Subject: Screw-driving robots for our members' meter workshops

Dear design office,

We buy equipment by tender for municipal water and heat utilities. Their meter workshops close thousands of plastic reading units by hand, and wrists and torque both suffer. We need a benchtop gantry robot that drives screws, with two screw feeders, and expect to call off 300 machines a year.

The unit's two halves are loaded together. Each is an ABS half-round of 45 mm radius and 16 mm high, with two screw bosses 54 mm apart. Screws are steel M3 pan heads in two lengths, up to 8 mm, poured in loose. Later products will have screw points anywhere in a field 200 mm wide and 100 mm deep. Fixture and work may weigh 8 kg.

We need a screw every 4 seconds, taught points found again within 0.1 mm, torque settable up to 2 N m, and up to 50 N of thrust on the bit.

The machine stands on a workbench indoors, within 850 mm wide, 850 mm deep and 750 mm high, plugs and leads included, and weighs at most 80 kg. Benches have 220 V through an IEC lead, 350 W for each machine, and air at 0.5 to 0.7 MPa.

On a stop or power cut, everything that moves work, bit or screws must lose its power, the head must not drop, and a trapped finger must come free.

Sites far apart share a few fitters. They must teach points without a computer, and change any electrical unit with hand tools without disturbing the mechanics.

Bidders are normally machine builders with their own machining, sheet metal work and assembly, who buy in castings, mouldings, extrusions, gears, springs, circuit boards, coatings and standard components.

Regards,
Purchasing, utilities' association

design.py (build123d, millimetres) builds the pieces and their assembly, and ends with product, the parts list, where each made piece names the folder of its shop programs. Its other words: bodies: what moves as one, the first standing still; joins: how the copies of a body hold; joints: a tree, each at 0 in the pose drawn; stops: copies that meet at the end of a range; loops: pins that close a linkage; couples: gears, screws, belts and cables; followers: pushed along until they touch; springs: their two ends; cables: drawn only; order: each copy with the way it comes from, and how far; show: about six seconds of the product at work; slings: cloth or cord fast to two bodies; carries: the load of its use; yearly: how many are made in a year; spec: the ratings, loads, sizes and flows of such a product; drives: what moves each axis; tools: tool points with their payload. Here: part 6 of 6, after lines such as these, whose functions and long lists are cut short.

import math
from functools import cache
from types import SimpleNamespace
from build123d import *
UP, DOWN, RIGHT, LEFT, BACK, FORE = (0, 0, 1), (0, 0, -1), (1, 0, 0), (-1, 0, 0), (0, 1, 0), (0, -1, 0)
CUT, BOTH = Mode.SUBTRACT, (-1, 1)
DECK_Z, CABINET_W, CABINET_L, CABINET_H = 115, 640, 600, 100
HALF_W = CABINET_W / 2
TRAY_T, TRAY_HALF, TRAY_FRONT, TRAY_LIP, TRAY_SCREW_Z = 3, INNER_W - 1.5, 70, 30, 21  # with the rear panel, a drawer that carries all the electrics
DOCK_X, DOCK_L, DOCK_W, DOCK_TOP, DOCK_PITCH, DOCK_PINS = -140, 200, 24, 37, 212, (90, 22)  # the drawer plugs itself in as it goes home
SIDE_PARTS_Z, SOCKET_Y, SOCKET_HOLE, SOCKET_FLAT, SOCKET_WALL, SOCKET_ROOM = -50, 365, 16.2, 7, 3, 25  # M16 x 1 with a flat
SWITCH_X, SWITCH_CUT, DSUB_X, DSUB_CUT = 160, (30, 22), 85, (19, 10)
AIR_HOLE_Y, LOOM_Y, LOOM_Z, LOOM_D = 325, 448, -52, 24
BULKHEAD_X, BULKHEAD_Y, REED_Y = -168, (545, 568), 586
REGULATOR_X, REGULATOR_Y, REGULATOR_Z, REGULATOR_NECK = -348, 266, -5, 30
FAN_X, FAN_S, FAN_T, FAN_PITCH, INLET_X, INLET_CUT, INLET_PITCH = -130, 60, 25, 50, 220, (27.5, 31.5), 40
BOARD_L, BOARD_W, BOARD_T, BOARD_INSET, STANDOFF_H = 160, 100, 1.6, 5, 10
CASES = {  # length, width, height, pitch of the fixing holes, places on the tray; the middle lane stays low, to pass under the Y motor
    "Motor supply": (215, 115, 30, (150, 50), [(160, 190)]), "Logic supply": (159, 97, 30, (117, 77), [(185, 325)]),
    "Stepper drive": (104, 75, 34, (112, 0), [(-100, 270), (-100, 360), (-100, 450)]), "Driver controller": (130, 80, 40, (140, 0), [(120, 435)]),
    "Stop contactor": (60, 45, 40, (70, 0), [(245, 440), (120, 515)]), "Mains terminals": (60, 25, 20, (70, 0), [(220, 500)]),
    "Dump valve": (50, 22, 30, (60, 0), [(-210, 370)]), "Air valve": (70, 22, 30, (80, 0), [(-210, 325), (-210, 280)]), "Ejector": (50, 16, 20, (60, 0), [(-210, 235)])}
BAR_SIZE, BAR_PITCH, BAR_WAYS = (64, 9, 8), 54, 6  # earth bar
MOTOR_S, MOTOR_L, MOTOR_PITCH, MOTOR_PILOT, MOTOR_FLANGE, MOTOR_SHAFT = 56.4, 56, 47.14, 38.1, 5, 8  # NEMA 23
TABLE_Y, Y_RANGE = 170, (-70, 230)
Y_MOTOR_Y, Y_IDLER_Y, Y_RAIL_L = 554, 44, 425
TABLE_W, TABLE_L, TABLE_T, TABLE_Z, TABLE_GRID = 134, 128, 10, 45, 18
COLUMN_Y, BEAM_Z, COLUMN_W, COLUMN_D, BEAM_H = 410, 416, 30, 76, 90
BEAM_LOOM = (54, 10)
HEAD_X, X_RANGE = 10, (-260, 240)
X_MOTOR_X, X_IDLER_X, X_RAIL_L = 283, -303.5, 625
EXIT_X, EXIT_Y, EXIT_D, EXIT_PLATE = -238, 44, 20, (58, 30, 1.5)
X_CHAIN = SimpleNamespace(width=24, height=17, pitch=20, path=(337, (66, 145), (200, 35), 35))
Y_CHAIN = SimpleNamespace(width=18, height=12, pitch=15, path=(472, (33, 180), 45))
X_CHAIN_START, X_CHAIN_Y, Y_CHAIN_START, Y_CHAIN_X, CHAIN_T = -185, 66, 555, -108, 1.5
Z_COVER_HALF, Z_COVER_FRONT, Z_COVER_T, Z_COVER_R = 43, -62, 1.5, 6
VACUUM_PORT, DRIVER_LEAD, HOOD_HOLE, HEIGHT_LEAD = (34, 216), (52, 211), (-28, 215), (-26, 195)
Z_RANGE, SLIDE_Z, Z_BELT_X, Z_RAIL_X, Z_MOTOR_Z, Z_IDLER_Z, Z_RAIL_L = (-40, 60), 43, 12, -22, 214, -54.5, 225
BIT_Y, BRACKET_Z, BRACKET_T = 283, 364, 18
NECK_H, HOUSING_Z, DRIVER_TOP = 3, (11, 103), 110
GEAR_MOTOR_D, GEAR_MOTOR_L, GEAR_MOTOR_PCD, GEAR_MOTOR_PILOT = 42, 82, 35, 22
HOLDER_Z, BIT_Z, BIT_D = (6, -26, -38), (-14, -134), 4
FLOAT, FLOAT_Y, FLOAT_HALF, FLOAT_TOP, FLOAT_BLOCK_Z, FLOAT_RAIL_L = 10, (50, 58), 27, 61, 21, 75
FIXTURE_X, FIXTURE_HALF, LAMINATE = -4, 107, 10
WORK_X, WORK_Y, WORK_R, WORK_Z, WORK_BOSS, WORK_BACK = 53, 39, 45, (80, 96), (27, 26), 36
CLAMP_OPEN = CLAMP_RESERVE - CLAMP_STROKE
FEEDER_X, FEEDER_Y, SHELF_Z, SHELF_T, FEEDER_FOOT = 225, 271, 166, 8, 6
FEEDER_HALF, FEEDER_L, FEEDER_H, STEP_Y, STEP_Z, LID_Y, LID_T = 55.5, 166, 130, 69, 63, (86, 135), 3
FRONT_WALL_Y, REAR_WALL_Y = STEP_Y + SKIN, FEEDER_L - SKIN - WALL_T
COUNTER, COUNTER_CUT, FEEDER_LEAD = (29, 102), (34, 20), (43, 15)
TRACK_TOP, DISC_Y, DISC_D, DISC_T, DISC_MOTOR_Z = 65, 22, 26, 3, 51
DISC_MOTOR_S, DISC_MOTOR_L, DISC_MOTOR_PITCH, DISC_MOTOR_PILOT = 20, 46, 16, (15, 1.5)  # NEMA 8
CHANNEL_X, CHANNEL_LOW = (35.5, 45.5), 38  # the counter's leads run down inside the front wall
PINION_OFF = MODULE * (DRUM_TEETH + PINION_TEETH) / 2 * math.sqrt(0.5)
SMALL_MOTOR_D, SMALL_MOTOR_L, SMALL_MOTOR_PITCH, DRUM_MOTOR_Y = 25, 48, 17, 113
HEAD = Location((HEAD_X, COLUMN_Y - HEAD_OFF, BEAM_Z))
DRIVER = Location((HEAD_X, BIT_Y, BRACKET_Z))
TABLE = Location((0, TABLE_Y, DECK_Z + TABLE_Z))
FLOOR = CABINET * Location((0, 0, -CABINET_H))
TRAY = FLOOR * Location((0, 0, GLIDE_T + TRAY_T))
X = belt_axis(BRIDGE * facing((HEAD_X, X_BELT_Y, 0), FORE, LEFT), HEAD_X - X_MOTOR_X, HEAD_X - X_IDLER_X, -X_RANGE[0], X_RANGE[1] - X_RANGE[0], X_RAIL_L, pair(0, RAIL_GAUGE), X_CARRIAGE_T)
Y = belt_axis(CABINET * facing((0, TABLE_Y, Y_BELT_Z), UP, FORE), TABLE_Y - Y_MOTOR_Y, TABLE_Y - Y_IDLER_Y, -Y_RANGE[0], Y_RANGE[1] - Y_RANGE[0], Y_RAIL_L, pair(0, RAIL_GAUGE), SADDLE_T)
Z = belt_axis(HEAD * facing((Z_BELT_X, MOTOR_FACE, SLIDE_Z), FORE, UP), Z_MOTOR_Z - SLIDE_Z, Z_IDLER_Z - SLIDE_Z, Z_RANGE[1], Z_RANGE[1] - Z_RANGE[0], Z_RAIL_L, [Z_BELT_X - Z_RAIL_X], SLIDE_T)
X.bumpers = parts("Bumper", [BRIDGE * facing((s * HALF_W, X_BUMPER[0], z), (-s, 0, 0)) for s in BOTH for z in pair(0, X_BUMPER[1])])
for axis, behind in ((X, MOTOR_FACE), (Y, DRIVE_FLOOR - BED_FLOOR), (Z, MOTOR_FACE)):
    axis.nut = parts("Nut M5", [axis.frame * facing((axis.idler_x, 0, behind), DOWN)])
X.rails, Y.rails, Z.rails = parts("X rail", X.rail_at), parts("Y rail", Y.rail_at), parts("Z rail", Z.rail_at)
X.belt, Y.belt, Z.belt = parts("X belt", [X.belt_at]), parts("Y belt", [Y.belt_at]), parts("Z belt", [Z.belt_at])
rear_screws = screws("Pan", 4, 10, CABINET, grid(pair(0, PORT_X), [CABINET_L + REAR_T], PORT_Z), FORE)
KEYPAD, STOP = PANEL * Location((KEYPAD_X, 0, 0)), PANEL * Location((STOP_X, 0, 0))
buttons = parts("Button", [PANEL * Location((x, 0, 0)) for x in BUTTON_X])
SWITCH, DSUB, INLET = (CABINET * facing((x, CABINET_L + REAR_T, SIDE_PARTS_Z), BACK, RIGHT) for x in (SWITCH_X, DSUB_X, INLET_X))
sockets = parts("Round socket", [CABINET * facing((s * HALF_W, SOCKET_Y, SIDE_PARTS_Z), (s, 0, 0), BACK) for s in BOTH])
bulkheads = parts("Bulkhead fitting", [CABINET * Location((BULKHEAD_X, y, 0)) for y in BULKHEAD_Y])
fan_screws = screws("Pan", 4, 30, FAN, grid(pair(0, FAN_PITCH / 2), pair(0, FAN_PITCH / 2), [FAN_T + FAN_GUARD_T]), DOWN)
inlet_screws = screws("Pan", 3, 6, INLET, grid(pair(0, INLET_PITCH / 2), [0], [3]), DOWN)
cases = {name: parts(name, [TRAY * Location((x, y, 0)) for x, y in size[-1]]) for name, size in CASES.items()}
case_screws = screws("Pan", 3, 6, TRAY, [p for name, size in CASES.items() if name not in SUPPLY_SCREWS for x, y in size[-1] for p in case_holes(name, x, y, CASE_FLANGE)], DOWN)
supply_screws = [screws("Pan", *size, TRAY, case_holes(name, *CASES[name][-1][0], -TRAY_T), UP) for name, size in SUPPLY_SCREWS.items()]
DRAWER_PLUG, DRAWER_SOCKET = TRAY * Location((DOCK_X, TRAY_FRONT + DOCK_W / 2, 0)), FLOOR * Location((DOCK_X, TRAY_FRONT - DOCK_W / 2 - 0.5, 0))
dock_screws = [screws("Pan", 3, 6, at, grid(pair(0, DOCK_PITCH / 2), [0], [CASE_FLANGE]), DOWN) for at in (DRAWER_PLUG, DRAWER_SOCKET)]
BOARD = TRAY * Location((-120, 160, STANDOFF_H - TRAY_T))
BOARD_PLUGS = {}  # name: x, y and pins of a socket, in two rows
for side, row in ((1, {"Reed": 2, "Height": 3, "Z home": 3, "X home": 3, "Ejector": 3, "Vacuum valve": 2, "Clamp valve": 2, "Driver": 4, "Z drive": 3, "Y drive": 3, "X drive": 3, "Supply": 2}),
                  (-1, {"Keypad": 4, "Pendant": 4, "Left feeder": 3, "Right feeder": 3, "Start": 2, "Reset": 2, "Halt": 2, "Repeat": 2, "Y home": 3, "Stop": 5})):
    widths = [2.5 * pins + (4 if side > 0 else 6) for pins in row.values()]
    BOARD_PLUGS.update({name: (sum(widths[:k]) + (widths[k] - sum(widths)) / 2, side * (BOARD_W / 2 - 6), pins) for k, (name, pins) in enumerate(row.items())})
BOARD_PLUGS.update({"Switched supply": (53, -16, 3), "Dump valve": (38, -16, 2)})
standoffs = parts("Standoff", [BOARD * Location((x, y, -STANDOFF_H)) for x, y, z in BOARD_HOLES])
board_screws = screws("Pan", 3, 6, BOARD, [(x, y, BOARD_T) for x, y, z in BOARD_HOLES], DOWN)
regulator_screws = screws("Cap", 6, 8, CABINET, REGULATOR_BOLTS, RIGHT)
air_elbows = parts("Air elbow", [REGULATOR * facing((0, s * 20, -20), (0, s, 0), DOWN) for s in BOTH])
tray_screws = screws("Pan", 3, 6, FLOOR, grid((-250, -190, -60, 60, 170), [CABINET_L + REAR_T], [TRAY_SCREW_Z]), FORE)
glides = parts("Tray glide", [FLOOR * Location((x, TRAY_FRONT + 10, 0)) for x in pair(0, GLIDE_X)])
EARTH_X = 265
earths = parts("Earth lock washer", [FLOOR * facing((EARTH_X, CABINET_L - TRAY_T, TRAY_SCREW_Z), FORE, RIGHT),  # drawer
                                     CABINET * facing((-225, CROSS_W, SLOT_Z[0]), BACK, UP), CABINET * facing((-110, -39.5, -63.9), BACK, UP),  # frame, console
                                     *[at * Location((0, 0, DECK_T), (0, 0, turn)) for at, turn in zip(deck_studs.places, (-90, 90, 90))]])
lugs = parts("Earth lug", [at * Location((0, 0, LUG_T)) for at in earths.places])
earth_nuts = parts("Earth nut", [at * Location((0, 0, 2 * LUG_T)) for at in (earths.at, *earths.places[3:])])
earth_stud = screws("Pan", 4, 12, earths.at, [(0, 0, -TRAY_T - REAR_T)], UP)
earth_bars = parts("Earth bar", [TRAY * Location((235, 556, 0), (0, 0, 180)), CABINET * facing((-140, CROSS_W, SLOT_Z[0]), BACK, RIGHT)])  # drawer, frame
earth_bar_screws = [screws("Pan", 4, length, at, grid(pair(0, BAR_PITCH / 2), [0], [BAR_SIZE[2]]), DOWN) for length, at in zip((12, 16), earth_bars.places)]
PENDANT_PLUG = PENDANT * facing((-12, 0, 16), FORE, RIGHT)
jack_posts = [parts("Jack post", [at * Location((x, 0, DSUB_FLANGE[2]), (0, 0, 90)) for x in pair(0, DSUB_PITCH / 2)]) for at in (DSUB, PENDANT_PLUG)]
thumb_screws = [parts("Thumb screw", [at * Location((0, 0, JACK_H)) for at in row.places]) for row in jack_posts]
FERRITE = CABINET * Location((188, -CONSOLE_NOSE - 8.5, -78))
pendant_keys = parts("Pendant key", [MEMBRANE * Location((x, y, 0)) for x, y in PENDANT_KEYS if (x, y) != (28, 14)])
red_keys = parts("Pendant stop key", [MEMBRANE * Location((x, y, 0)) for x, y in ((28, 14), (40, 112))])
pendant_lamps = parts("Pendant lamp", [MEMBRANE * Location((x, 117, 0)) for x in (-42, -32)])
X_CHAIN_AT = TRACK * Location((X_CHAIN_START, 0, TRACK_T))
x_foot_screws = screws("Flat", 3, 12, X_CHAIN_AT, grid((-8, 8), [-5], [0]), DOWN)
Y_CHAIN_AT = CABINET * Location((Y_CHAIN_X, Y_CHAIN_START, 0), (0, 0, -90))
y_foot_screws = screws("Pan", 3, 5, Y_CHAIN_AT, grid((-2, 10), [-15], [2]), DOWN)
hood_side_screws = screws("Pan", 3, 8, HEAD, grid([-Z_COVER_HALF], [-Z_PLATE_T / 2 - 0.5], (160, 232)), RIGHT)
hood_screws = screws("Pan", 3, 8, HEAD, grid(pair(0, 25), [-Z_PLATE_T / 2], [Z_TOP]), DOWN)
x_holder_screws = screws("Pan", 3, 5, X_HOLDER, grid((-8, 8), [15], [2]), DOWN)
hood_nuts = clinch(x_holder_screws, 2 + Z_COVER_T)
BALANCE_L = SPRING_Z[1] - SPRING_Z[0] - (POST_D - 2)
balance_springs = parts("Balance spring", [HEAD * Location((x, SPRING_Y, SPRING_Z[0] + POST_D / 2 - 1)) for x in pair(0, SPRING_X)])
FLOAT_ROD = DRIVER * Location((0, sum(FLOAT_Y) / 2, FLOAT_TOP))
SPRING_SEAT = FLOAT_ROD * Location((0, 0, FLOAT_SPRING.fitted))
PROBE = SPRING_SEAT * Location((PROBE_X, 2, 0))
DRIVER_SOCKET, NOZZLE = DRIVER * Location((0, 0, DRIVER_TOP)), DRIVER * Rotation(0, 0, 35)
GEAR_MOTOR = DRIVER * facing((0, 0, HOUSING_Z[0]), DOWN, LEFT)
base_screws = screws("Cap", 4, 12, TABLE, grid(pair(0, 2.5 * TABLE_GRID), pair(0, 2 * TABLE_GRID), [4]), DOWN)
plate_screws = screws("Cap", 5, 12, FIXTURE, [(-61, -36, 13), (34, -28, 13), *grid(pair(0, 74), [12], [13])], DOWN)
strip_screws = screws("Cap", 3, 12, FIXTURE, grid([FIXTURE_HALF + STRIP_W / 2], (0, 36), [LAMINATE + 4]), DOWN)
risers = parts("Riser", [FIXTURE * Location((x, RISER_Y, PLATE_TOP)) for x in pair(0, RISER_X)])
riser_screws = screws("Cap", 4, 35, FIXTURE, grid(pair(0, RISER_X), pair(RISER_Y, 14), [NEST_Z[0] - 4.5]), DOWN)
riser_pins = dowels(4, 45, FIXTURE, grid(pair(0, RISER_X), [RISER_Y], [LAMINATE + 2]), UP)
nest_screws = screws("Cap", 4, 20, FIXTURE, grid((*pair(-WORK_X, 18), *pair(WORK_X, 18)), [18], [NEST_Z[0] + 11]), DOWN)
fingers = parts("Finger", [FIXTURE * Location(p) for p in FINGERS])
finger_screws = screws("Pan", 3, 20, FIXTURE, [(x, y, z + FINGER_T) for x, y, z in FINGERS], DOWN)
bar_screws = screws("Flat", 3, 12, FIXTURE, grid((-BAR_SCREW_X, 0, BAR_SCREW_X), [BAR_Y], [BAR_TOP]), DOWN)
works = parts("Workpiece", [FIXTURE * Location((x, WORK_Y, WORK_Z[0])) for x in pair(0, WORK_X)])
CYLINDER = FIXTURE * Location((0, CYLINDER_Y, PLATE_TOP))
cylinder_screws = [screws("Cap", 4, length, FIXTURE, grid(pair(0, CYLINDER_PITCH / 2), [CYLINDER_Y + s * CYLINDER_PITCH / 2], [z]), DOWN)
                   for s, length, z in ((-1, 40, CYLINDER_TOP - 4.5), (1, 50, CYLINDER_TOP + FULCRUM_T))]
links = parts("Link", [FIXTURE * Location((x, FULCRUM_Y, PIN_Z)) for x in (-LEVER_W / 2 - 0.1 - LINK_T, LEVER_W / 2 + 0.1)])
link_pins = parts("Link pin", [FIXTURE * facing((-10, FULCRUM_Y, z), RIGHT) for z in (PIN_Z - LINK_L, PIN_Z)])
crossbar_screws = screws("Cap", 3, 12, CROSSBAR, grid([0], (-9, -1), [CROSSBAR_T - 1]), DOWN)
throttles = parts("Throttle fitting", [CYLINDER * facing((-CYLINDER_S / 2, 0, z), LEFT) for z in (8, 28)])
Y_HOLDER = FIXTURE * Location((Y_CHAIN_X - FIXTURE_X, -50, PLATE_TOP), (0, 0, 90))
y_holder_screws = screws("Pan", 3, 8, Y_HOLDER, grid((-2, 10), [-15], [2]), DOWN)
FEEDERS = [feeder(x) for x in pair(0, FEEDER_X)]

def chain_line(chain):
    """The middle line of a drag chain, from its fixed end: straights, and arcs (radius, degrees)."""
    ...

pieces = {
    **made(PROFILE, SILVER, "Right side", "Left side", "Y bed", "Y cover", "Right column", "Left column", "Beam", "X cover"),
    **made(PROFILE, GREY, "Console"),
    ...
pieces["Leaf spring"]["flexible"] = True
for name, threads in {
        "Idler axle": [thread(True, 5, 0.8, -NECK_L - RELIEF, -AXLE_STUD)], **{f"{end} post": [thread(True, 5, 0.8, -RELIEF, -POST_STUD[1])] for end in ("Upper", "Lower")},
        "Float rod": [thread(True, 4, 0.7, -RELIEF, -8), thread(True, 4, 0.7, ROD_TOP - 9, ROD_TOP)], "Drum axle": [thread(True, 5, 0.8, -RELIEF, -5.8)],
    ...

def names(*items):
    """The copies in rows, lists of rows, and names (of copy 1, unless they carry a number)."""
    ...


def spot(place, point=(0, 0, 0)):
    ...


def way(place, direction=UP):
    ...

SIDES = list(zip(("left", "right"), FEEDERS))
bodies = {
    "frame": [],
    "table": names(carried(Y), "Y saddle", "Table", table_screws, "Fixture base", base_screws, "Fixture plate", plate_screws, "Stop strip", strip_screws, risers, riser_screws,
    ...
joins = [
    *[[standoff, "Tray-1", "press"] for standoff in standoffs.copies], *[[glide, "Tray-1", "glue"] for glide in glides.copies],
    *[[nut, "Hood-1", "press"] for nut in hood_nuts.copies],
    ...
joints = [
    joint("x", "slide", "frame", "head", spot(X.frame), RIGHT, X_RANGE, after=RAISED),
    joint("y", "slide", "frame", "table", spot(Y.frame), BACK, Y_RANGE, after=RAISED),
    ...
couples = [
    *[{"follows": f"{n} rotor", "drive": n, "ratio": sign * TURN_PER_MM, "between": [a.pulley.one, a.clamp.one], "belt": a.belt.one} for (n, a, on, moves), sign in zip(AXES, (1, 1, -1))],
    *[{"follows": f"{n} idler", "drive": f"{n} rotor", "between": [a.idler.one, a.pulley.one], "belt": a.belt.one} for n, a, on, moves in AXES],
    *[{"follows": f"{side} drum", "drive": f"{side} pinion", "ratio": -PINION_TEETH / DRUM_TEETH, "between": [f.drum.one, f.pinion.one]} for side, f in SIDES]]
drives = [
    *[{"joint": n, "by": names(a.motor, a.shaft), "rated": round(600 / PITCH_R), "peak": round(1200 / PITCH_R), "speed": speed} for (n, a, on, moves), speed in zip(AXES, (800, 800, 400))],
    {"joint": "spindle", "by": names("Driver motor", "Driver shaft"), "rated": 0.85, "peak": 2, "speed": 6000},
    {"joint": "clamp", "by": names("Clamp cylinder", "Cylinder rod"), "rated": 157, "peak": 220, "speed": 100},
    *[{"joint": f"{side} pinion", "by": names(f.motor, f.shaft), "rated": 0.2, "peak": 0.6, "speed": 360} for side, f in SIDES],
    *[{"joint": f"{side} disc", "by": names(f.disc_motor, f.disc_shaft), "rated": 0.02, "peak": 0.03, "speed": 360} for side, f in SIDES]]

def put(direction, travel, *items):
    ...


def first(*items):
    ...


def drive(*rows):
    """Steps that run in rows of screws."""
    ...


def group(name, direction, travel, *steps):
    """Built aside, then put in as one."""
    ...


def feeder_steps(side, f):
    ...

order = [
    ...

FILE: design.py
    *group("hood", BACK, 150, first("Hood"), put(FORE, 10, hood_nuts), put(BACK, 10, "Hood grommet"), put(DOWN, 10, "Sensor grommet")), *drive(hood_screws),
    *group("hood side", LEFT, 20, first("Hood side"), put(LEFT, 20, "Vacuum elbow", "Grommet"), put(RIGHT, 15, "Thin nut-1")), *drive(hood_side_screws),
    put(BACK, 45, "X chain", "X chain foot", "X chain holder"), *drive(x_holder_screws, x_foot_screws),
    put(UP, 15, "Driver plug"), put(UP, 35, "Plug boot"),
    put(LEFT, 20, "Regulator bracket"), *drive(regulator_screws),
    *group("regulator", DOWN, 65, first("Air regulator", "Regulator knob"), put(FORE, 20, "Air elbow-1"), put(BACK, 20, "Air elbow-2")), put(UP, 60, "Regulator nut"),
    put(UP, 25, "Fixture base"), *drive(base_screws),
    put(UP, 15, "Fixture plate"), *drive(plate_screws), put(UP, 15, "Stop strip"), *drive(strip_screws), put(UP, 15, riser_pins), put(UP, 45, risers), put(UP, 25, "Nest plate"), *drive(riser_screws),
    put(UP, 15, "Nest"), *drive(nest_screws), put(UP, 15, "Back bar"), *drive(bar_screws), put(UP, 15, fingers), *drive(finger_screws), put(UP, 30, works),
    *group("clamp", UP, 90, first("Clamp cylinder", "Cylinder rod"), put(LEFT, 15, throttles)), put(UP, 45, "Fulcrum"), *drive(*cylinder_screws),
    *group("lever", UP, 30, first("Lever"), put(UP, 15, "Crossbar"), *drive(crossbar_screws)), put(LEFT, 25, "Rod pin"),
    put(UP, 50, links), put(LEFT, 30, link_pins),
    put(LEFT, 30, "Y chain", "Y chain foot", "Y chain holder"), *drive(y_foot_screws, y_holder_screws),
    *[step for side, f in SIDES for step in feeder_steps(side, f)],
    *group("drawer", BACK, CABINET_L - TRAY_FRONT + 40, first("Tray"), put(DOWN, 15, standoffs), put(DOWN, 10, glides), put(UP, 20, *cases.values(), "Drawer plug", earth_bars.one),
           *drive(case_screws, *supply_screws, dock_screws[0], earth_bar_screws[0]), put(UP, 15, "Motion board"), *drive(board_screws),
           *group("rear panel", BACK, 40, first("Rear panel"), put(FORE, 20, "Fan"), put(FORE, 20, "Fan guard"), *drive(fan_screws),
                  put(BACK, 35, "Mains inlet", "Main switch", "Pendant socket"), *drive(inlet_screws), put(BACK, 12, jack_posts[0])), *drive(tray_screws, earth_stud),
           put(FORE, 10, earths.one), put(FORE, 10, lugs.one), put(FORE, 10, earth_nuts.one)), *drive(rear_screws),
    put(LEFT, 20, "Round plug-1"), put(RIGHT, 20, "Round plug-2"), put(BACK, 20, "Pendant plug-1", thumb_screws[0]),
    put(UP, 20, "Pendant", "Pendant screen", pendant_keys, red_keys, pendant_lamps), put(way(PENDANT_PLUG), 12, jack_posts[1]),
    put(way(PENDANT_PLUG), 20, "Pendant plug-2", thumb_screws[1]), put(FORE, 20, "Ferrite")]



def cable(d, *route, finish="black rubber"):
    """Straight from corner to corner, bent round each. A name in the route is the body that carries the corners after it."""
    body, corners = "frame", []
    for item in route:
        if isinstance(item, str):
            body = item
        else:
            corners.append((body, Vector(item)))
    station = lambda body, point, heading: [body, [round(v, 2) for v in point], [round(v, 4) for v in heading.normalized()]]
    through = []
    for k, ((on_a, a), (on_b, b)) in enumerate(zip(corners, corners[1:])):
        run, cuts = b - a, []
        for other in (k and a - corners[k - 1][1], k + 2 < len(corners) and corners[k + 2][1] - b):
            cuts.append(max(4 * d, 14) * math.tan(math.radians(run.get_angle(other) / 2)) if isinstance(other, Vector) else 0)
        fit = min(1, run.length / (sum(cuts) or 1))
        through.append(station(on_a, a + run.normalized() * cuts[0] * fit, run))
        if run.length - sum(cuts) > 1:
            through.append(station(on_b, b - run.normalized() * cuts[1], run))
        elif not cuts[1]:
            through.append(station(on_b, b, run))
    return {"d": d, "finish": finish, "through": through}


TRAY_Z, SIDE_Z = TRAY.position.Z, DECK_Z + SIDE_PARTS_Z
LOW_RUN, HIGH_RUN, FRAME_RUN, LOOM_X = 62, 68, 77, -262  # the drawer's leads pass under and beside those of the frame
AIR_LOOP_X, AIR_LOOP_Z = REGULATOR_X - 34, SIDE_Z - 40  # the supply tube's loop behind the regulator
DOCKED = ("Left feeder", "Air", "Z motor", "X motor", "Driver motor", "X home", "Vacuum", "Z home", "Height", "Keypad", "Reed", "Clamp 0", "Clamp 1", "Earth",
          "Start", "Reset", "Halt", "Repeat", "Stop", "Coil", "Right feeder", "Y motor", "Y home")


def terminal(name, along=0, k=0, run=HIGH_RUN):
    """Two corners that lead down to a unit on the tray."""
    l, w, h, pitch, spots = CASES[name]
    x, y, z = spots[k][0] + along, spots[k][1] - (w / 2 - 6) * (w > 40), TRAY_Z + h - 12 * (w > 40)
    return [(x, y, max(run, z + 14)), (x, y, z)]


def plug(name, run=HIGH_RUN):
    """Two corners that lead down to a socket of the board."""
    x, y, z = spot(BOARD, (*BOARD_PLUGS[name][:2], BOARD_T))
    return [(x, y, run), (x, y, z)]


def lug(k):
    """Two corners that lead into the barrel of an earth lug."""
    return [spot(lugs.places[k], (0, y, 2.2)) for y in (32, 14)]


def bar(k, j):
    """Two corners that lead into one way of an earth bar."""
    return [spot(earth_bars.places[k], (7 * (j - (BAR_WAYS - 1) / 2), y, BAR_SIZE[2] / 2)) for y in (20, BAR_SIZE[1] / 2)]


def dock(name, half=DRAWER_PLUG, run=HIGH_RUN):
    """Two corners that lead down to a lead's place on one half of the drawer's connector."""
    x, y, z = spot(half, (8 * (DOCKED.index(name) - (len(DOCKED) - 1) / 2), 0, 0))
    return [(x, y, run), (x, y, FLOOR.position.Z + DOCK_TOP)]


def field(name):
    return dock(name, DRAWER_SOCKET, FRAME_RUN)


def leftward(y):
    """Corners that dip across the middle lane, in which the drawer passes under the Y motor."""
    return [(64, y, HIGH_RUN), (32, y, 42), (-26, y, 42), (-56, y, HIGH_RUN)]


def link(d, start, end, *between, **words):
    return cable(d, *start[::-1], *between, *end, **words)


def behind(place, depth, reach, across=0):
    """Two corners that lead to the back of a part in a panel."""
    return [spot(place, (across, 0, -depth - reach)), spot(place, (across, 0, -depth))]


def in_chain(chain, place, y, z, body):
    """Corners along a lane of a drag chain."""
    line, first_leg = chain_line(chain), chain.path[0]
    marks = [0, first_leg / 2] + [first_leg + (line.length - first_leg) * k / 8 for k in range(9)]
    points = [line @ (s / line.length) + (line % (s / line.length)).rotate(Axis.Z, 90) * z for s in marks]
    corners = [spot(place, (p.X, y, p.Y)) for p in points]
    return [*corners[:-1], body, corners[-1]]


def loom(y, z):
    """Along the left side and through it, up the left column and into the beam, in a lane (y, z)."""
    x = -HALF_W - COLUMN_W / 2 - 3 + z
    return [(LOOM_X + y, 85, 73 + z), (LOOM_X + y, 350, 73 + z), (LOOM_X + y, LOOM_Y + y, DECK_Z + LOOM_Z + z), (x, LOOM_Y + y, DECK_Z + LOOM_Z + z), (x, LOOM_Y + y, 130), (x, COLUMN_Y + BEAM_LOOM[0] + y, 350),
            *[(u, COLUMN_Y + BEAM_LOOM[0] + y, BEAM_Z + BEAM_LOOM[1] - z) for u in (x, 20 - HALF_W)]]


def to_head(d, start, lane, spread, *end, **words):
    """Up the loom, out of the beam, along the X chain and into the hood."""
    (y, z), (u, v), top = lane, spread, BEAM_Z + BEAM_H / 2
    exit_x, exit_y, hood_x, hood_z = EXIT_X + u, COLUMN_Y + EXIT_Y + v, HEAD_X + HOOD_HOLE[0] + u, BEAM_Z + HOOD_HOLE[1] + v
    return cable(d, *start[::-1], *loom(y, z), (exit_x, exit_y, BEAM_Z + BEAM_LOOM[1] - z), (exit_x, exit_y, top + 14 + z), (X_CHAIN_START - 18, COLUMN_Y + X_CHAIN_Y + y, top + 14 + z),
                 *in_chain(X_CHAIN, X_CHAIN_AT, y, z, "head"), (hood_x, COLUMN_Y + X_CHAIN_Y + 10, hood_z), (hood_x, COLUMN_Y + 32, hood_z), *end, **words)


def to_table(d, start, lane, *end, loop=(), **words):
    """From the deck along the Y chain, and out through the end of its holder."""
    x, y, z = start[-1]
    return cable(d, *start, (x, y, DECK_Z + 52), *[(x + u, y + 2 * k + 2, DECK_Z + v) for k, (u, v) in enumerate(loop)], (Y_CHAIN_X - 22, 604, DECK_Z + 40), (Y_CHAIN_X + lane, 590, DECK_Z + 6),
                 *in_chain(Y_CHAIN, Y_CHAIN_AT, lane, 0, "table"), spot(Y_HOLDER, (36 - lane, -lane, Y_CHAIN.height / 2 + 1)), *end, **words)


def feeder_cables(f, hand):
    """The lead from the cabinet to the switch, and the controller's leads, which all stay outside the hopper."""
    at = lambda *points: [spot(f.at, p) for p in points]
    x, z = FEEDER_LEAD
    lane = lambda k: (CHANNEL_X[0] + 2 + 3 * (k % 3), FRONT_WALL_Y + 1.6 + 2.8 * (k // 3))
    down = lambda k: at((*lane(k), COUNTER[1] - COUNTER_CUT[1] / 2 + 0.3), (*lane(k), 45), (lane(k)[0], 60, 39 - 2.6 * (k // 3)))
    ends = (at((32, 52, 17), (12 - PINION_OFF, 52, 17), (-PINION_OFF, 50, 24), (-PINION_OFF, DRUM_MOTOR_Y - SMALL_MOTOR_L, 24)), at((40, DISC_Y, 10), (DISC_MOTOR_S / 2, DISC_Y, 10)),
            at((43, 45, 34), (30, 45, 34), (22.5, 56, 34)), at((24, 13, 25), (24, 13, TRACK_TOP - DISC_T)), at((25, 35, 30), (-24, 35, 30), (-24, 13, 40), (-24, 13, TRACK_TOP - DISC_T)),
            at((50, 45, 28), (x, 45, z), (x, 100, z), (50, 140, 30), (50, 144, 100), (36, 148, 104), (36, 148, FEEDER_H - 13)))
    return [cable(4, (hand * (HALF_W + 32), SOCKET_Y, SIDE_Z), (hand * 375, SOCKET_Y, SIDE_Z), (hand * 378, SOCKET_Y, 112), (hand * 305, SOCKET_Y + 5, 140), (hand * 303, 475, 150),
                  *at((x, FEEDER_L + 42, z), (x, 150, z), (52, 148, 40), (52, 148, 95), (31, 148, 104), (31, 148, FEEDER_H - 13))),
            *[cable(2.5, *down(k), *end) for k, end in enumerate(ends)]]


# Supplies: 220 V 1.6 A from the fused inlet, through the main switch, to the mains terminals and both supplies, all in sheathed cable and all on the drawer.
#   36 V 9.7 A from the motor supply, through two poles of each stop contactor, in series: three stepper drives (1.4 A each, for 2.8 A a phase; 5 mm cables)
#     and the driver controller (5 A, for 8 A peak; 7 mm cable with the Hall leads, and a 16 A plug).
#   24 V 6.5 A from the logic supply: fan (0.1 A) and motion board (1.8 A behind a 3 A fuse).
#   Switched 24 V from the board through both contactors' third poles, in series, and back: dump, clamp and vacuum valve (0.1 A each) and both feeders (0.4 A each).
# Earth: from the inlet to the drawer's bar, and from there to the drawer's stud, both supplies and, through the leading contact, the frame's bar.
#   That bar serves the frame, the console and each deck. Each wire has a terminal of its own, and bars and serrated washers lie on masked, bare pads.
# Motors: X, Y and Z stepper on stepper drives 1 to 3 (step and direction from the board; 1 and 2 are set to half current at a standstill); driver motor on the driver controller; each feeder's three motors and its encoder on its counter.
#   No axis has a brake or an encoder: without power, the balance springs keep the raised Z slide up, and lift a lowered one out of the work.
# Inputs of the board: three home sensors, height sensor, reed switch, four buttons, ready from each feeder, the driver and the ejector, keypad (RS-485), pendant (RS-232), one contact of the stop button,
#   and the contactors' mirror contacts in series, without which the board gives no start.
# Outputs of the board: clamp valve, vacuum valve, driver start, contactor coils. Each coil is fed through a contact of its own in the stop button,
#   and either contactor cuts the 36 V and the switched 24 V: every motor stops, and the dump valve lets the air off the clamp.
# Air: 0.5 to 0.7 MPa from the regulator through the dump valve to both valves; the first feeds the clamp cylinder, the second the ejector.
#   The magnetised bit picks the screws up; the ejector's tube ends at the hood's port, which is free for a suction nozzle.
# Every lead and tube that leaves the drawer goes through its docking connector. The frame's are tied to sides and cross members,
#   and those in the drag chains to both end brackets; the ties are left out
TUBE, EARTH_WIRE = "clear", "green plastic"
BUTTONS = ("Start", "Reset", "Halt", "Repeat")
drawer_cables = [
    link(6, behind(INLET, 22, 24), behind(SWITCH, 13, 33, 6)), link(6, behind(SWITCH, 13, 45, -6), terminal("Mains terminals", -20, run=SIDE_Z)),
    *[link(2.5, end, bar(0, j), *between, finish=EARTH_WIRE) for j, (end, *between) in enumerate((
        (lug(0), (EARTH_X + 15, 560, 60), (EARTH_X + 10, 536, 45)),
        *[(terminal(name, 45), (x, 400, HIGH_RUN), (x, 525, HIGH_RUN)) for name, x in (("Logic supply", 279), ("Motor supply", 283))],
        (behind(INLET, 22, 14, 9), (232, 536, 55)), (dock("Earth"), *leftward(100)[::-1], (198, 260, HIGH_RUN), (198, 525, HIGH_RUN))))],
    link(5, terminal("Mains terminals", 15), terminal("Logic supply", 60)), link(5, terminal("Mains terminals"), terminal("Motor supply", 85)),
    link(5, terminal("Motor supply", 60), terminal("Stop contactor", -14, 1)), link(5, terminal("Stop contactor", -3, 1), terminal("Stop contactor", 18), (200, 398, HIGH_RUN)),
    link(4, terminal("Stop contactor", 6, 1), terminal("Stop contactor", -7), (200, 406, HIGH_RUN)),  # third pole, mirror contact and coil
    link(5, terminal("Stop contactor", 11), terminal("Driver controller", 50)),
    *[link(4, terminal("Stop contactor", 5 - 4 * k), terminal("Stepper drive", 36, k), *leftward(y)) for k, y in enumerate((262, 322, 388))],
    link(4, terminal("Stop contactor", -11), plug("Switched supply"), *leftward(240)),
    link(4, terminal("Logic supply", -60), plug("Supply"), *leftward(225)),
    link(2.5, terminal("Logic supply", -50), [(FAN_X + 70, CABINET_L - 18, SIDE_Z), (FAN_X + FAN_S / 2, CABINET_L - 18, SIDE_Z)], (70, 400, HIGH_RUN), *leftward(520)),
    *[link(3, plug(f"{n} drive", LOW_RUN), terminal("Stepper drive", -38, k, LOW_RUN)) for k, n in enumerate("XYZ")],
    link(3, terminal("Driver controller", 35), plug("Driver"), *leftward(250)),
    *[link(2.5, plug(f"{n} valve"), terminal("Air valve", 25, k)) for k, n in enumerate(("Clamp", "Vacuum"))],
    link(2.5, plug("Dump valve"), terminal("Dump valve", 18)), link(2.5, plug("Ejector"), terminal("Ejector", 18)),
    link(4, behind(DSUB, 12, 40), plug("Pendant"), (85, 260, HIGH_RUN), *leftward(215)),
    *[link(2.5, plug(n, LOW_RUN), dock(n, run=LOW_RUN + 4)) for n in (*BUTTONS, "Stop", "Keypad", "Left feeder", "Right feeder", "Reed", "Height", "X home", "Y home", "Z home")],
    link(3, terminal("Stop contactor", -18), dock("Coil"), (200, 260, HIGH_RUN), *leftward(108)),
    *[link(5, terminal("Stepper drive", 15, k), dock(f"{n} motor")) for k, n in enumerate("XYZ")],
    link(7, terminal("Driver controller", -25), dock("Driver motor"), *leftward(375)),
    link(6, dock("Air"), terminal("Dump valve", -18), finish=TUBE), link(4, terminal("Dump valve"), terminal("Air valve", -28), finish=TUBE),
    link(4, terminal("Air valve", -18), terminal("Air valve", -28, 1), finish=TUBE), link(4, terminal("Air valve", 0, 1), terminal("Ejector"), finish=TUBE),
    link(4, terminal("Ejector", -18), dock("Vacuum"), finish=TUBE), *[link(4, terminal("Air valve", 10 * k), dock(f"Clamp {k}"), finish=TUBE) for k in range(2)]]
cables = [
    *drawer_cables,
    *[link(2.5, end, bar(1, j), *between, finish=EARTH_WIRE) for j, (end, *between) in enumerate((
        (lug(1), (-180, 42, 80)), (lug(3), (-185, 345, 83), (-185, 100, 83), (-151, 55, 82)), (field("Earth"),), (lug(4), (-136, 55, 82)), (lug(2), (-80, 15, 62)), (lug(5), (-110, 65, 95))))],
    link(2.5, field("Stop"), behind(STOP, 42, 14, -4), (220, 50, FRAME_RUN)), link(3, field("Coil"), behind(STOP, 42, 20, 4), (220, 56, FRAME_RUN)),
    *[link(2.5, field(n), behind(at, 32, 22)) for n, at in zip(BUTTONS, buttons.places)], link(4, field("Keypad"), behind(KEYPAD, 14, 45)),
    *[link(4, field(f"{n} feeder"), behind(at, 11, 32), (s * 278, 62, FRAME_RUN), (s * 278, 320, FRAME_RUN)) for s, n, at in zip(BOTH, ("Left", "Right"), sockets.places)],
    link(5, field("Y motor"), [(0, 470, 70), (0, Y_MOTOR_Y - MOTOR_S / 2, 70)], (0, 130, FRAME_RUN)),
    link(3, field("Y home"), [(0, TABLE_Y - Y.sensor_x, FRAME_RUN), spot(Y.sensor.at)]),
    cable(5, *field("X motor")[::-1], *loom(-3, -7), (X_MOTOR_X - MOTOR_S / 2, COLUMN_Y + 55, BEAM_Z + 17)),
    cable(3, *field("X home")[::-1], *loom(3, -7), (HEAD_X - X.sensor_x, COLUMN_Y + 57, BEAM_Z), spot(X.sensor.at)),
    to_head(5, field("Z motor"), (-7, 0), (4, 3), (HEAD_X + Z_BELT_X - MOTOR_S / 2, COLUMN_Y + 14, BEAM_Z + Z_MOTOR_Z + 12)),
    to_head(7, field("Driver motor"), (-0.5, 1), (2, -4), *[spot(HEAD, p) for p in ((-62, *DRIVER_LEAD), (-104, 32, 200), (-118, -8, 186), (-98, -52, 176), (-50, -78, 173))],
            "driver", (HEAD_X - 16, BIT_Y + 12, 573), (HEAD_X, BIT_Y, 555), (HEAD_X, BIT_Y, BRACKET_Z + DRIVER_TOP + 32)),
    cable(7, "driver", spot(DRIVER_SOCKET, (0, 0, -11)), spot(GEAR_MOTOR, (0, 0, -GEAR_MOTOR_L))),
    to_head(4, field("Vacuum"), (5.5, 0), (-4.5, -1), *[spot(HEAD, p) for p in ((-26, 36, 244), (-20, 4, 244), (-20, 4, VACUUM_PORT[1]), (-20, *VACUUM_PORT), (8 - Z_COVER_HALF, *VACUUM_PORT))], finish=TUBE),
    to_head(3, field("Z home"), (8.7, 2), (-1, 5), *[spot(HEAD, p) for p in ((-27, 25, 172), (Z_BELT_X, 12, 170), (Z_BELT_X, 12, SLIDE_Z + Z.sensor_x))], spot(Z.sensor.at)),
    to_head(3, field("Height"), (8.7, -2), (-4.5, 3.5), *[spot(HEAD, p) for p in ((-25, 20, 197), (-25, -14, 197), (-16, -48, 197), (-18, -50, 140))],
            "slide", spot(PROBE, (0, 0, 95)), spot(PROBE, (0, 0, 21.5))),
    link(6, [(AIR_LOOP_X, AIR_HOLE_Y, AIR_LOOP_Z), (REGULATOR_X, REGULATOR_Y + 38, AIR_LOOP_Z), spot(air_elbows.places[1], (16, 0, 18))], field("Air"),
         (AIR_LOOP_X, AIR_HOLE_Y, SIDE_Z), (-266, AIR_HOLE_Y, SIDE_Z), (-268, 260, 56), (-268, 85, 56), finish=TUBE),
    *[link(4, field(f"Clamp {k}"), behind(at, 16, 22), (BULKHEAD_X + 6 * k, 500, FRAME_RUN), finish=TUBE) for k, at in enumerate(bulkheads.places)],
    *[to_table(4, [spot(deck, (0, 0, 13))], lane, spot(fitting, (0, 0, 35)), spot(fitting, (0, 0, 21)), finish=TUBE) for deck, lane, fitting in zip(bulkheads.places, (4.5, 0), throttles.places)],
    to_table(3, [*field("Reed")[::-1], (BULKHEAD_X - 12, 540, FRAME_RUN), (BULKHEAD_X, REED_Y, FRAME_RUN)], -4.5, spot(CYLINDER, (-45, 12, 18)),
             spot(CYLINDER, (-21, 8, 18)), loop=((34, 52), (34, 24), (6, 24), (6, 52))),
    cable(6, spot(PENDANT_PLUG, (0, 0, 50)), spot(PENDANT_PLUG, (0, 0, 58)), spot(FERRITE, (0, 0, 62)), spot(FERRITE, (0, 0, -32)), (188, 300, 5), (188, 690, 5), (DSUB_X, 690, SIDE_Z), spot(DSUB, (0, 0, 50))),
    *feeder_cables(FEEDERS[0], -1), *feeder_cables(FEEDERS[1], 1)]

PICK_Z = SHELF_Z + FEEDER_FOOT + TRACK_TOP + 1 - BRACKET_Z - BIT_Z[1]
SCREW_X, SCREW_Y = FIXTURE_X + WORK_X + WORK_BOSS[0] - HEAD_X, BIT_Y - TABLE_Y - WORK_BOSS[1]
SCREW_Z = DECK_Z + TABLE_Z + WORK_Z[0] + 13 - BRACKET_Z - BIT_Z[1]

show = [
    {"move": {"z": Z_RANGE[1]}, "seconds": 0.5},
    {"move": {"x": -FEEDER_X - HEAD_X, "y": SCREW_Y, "left pinion": 360, "left disc": 90}, "seconds": 1},
    {"move": {"z": PICK_Z, "spindle": 180}, "seconds": 0.4}, {"move": {"z": Z_RANGE[1]}, "seconds": 0.4},
    {"move": {"x": SCREW_X}, "seconds": 0.8},
    {"move": {"z": SCREW_Z, "spindle": 1620}, "seconds": 0.7}, {"move": {"z": Z_RANGE[1]}, "seconds": 0.4},
    {"move": {"x": FEEDER_X - HEAD_X, "y": Y_RANGE[0], "right pinion": 360, "right disc": 90}, "seconds": 1},
    {"move": {"z": PICK_Z, "clamp": CLAMP_OPEN}, "seconds": 0.6}]

product = {
    "name": "Benchtop screw-driving gantry robot with two feeders", "yearly": 300,
    "pieces": pieces, "bodies": bodies, "joins": joins, "joints": joints, "couples": couples, "drives": drives,
    "stops": [{"joint": "float", "at": 0, "between": ["Float nut-1", "Spring seat-1"]}, {"joint": "float", "at": FLOAT, "between": ["Float rod-1", "Spring seat-1"]}],
    "followers": [{"joint": f"{side} brush", "between": names(f.rocker, f.drum), "toward": -1} for side, f in SIDES],
    "loops": [{"between": ["lever", "links"], "at": spot(link_pins.places[1], (0, 0, 10)), "axis": list(RIGHT)}],
    "springs": [*[{"copy": copy, "from": ["slide", spot(at)], "to": ["head", spot(at, (0, 0, BALANCE_L))]} for copy, at in zip(balance_springs.copies, balance_springs.places)],
                {"copy": "Float spring-1", "from": ["driver", spot(FLOAT_ROD)], "to": ["slide", spot(SPRING_SEAT)]}],
    "slings": [["X chain-1", "frame", "head"], ["Y chain-1", "frame", "table"]],
    "cables": cables, "order": order, "show": show,
    "tools": [{"on": "Bit-1", "at": spot(DRIVER, (0, 0, BIT_Z[1])), "payload_kg": 0.01}, {"on": "Table-1", "at": spot(TABLE), "payload_kg": 8}],
    "carries": [{"on": ["Table-1"], "newtons": 80}],
    "spec": {"size": [700, 650, 670],  # the frame, without regulator and plugs
             "grams": 64000, "volts": 220, "watts": 350,
             "loads": [{"on": "Bit-1", "newtons": 50, "way": list(UP), "at": spot(DRIVER, (0, 0, BIT_Z[1]))}, {"joint": "spindle", "newton_metres": 2}]}}
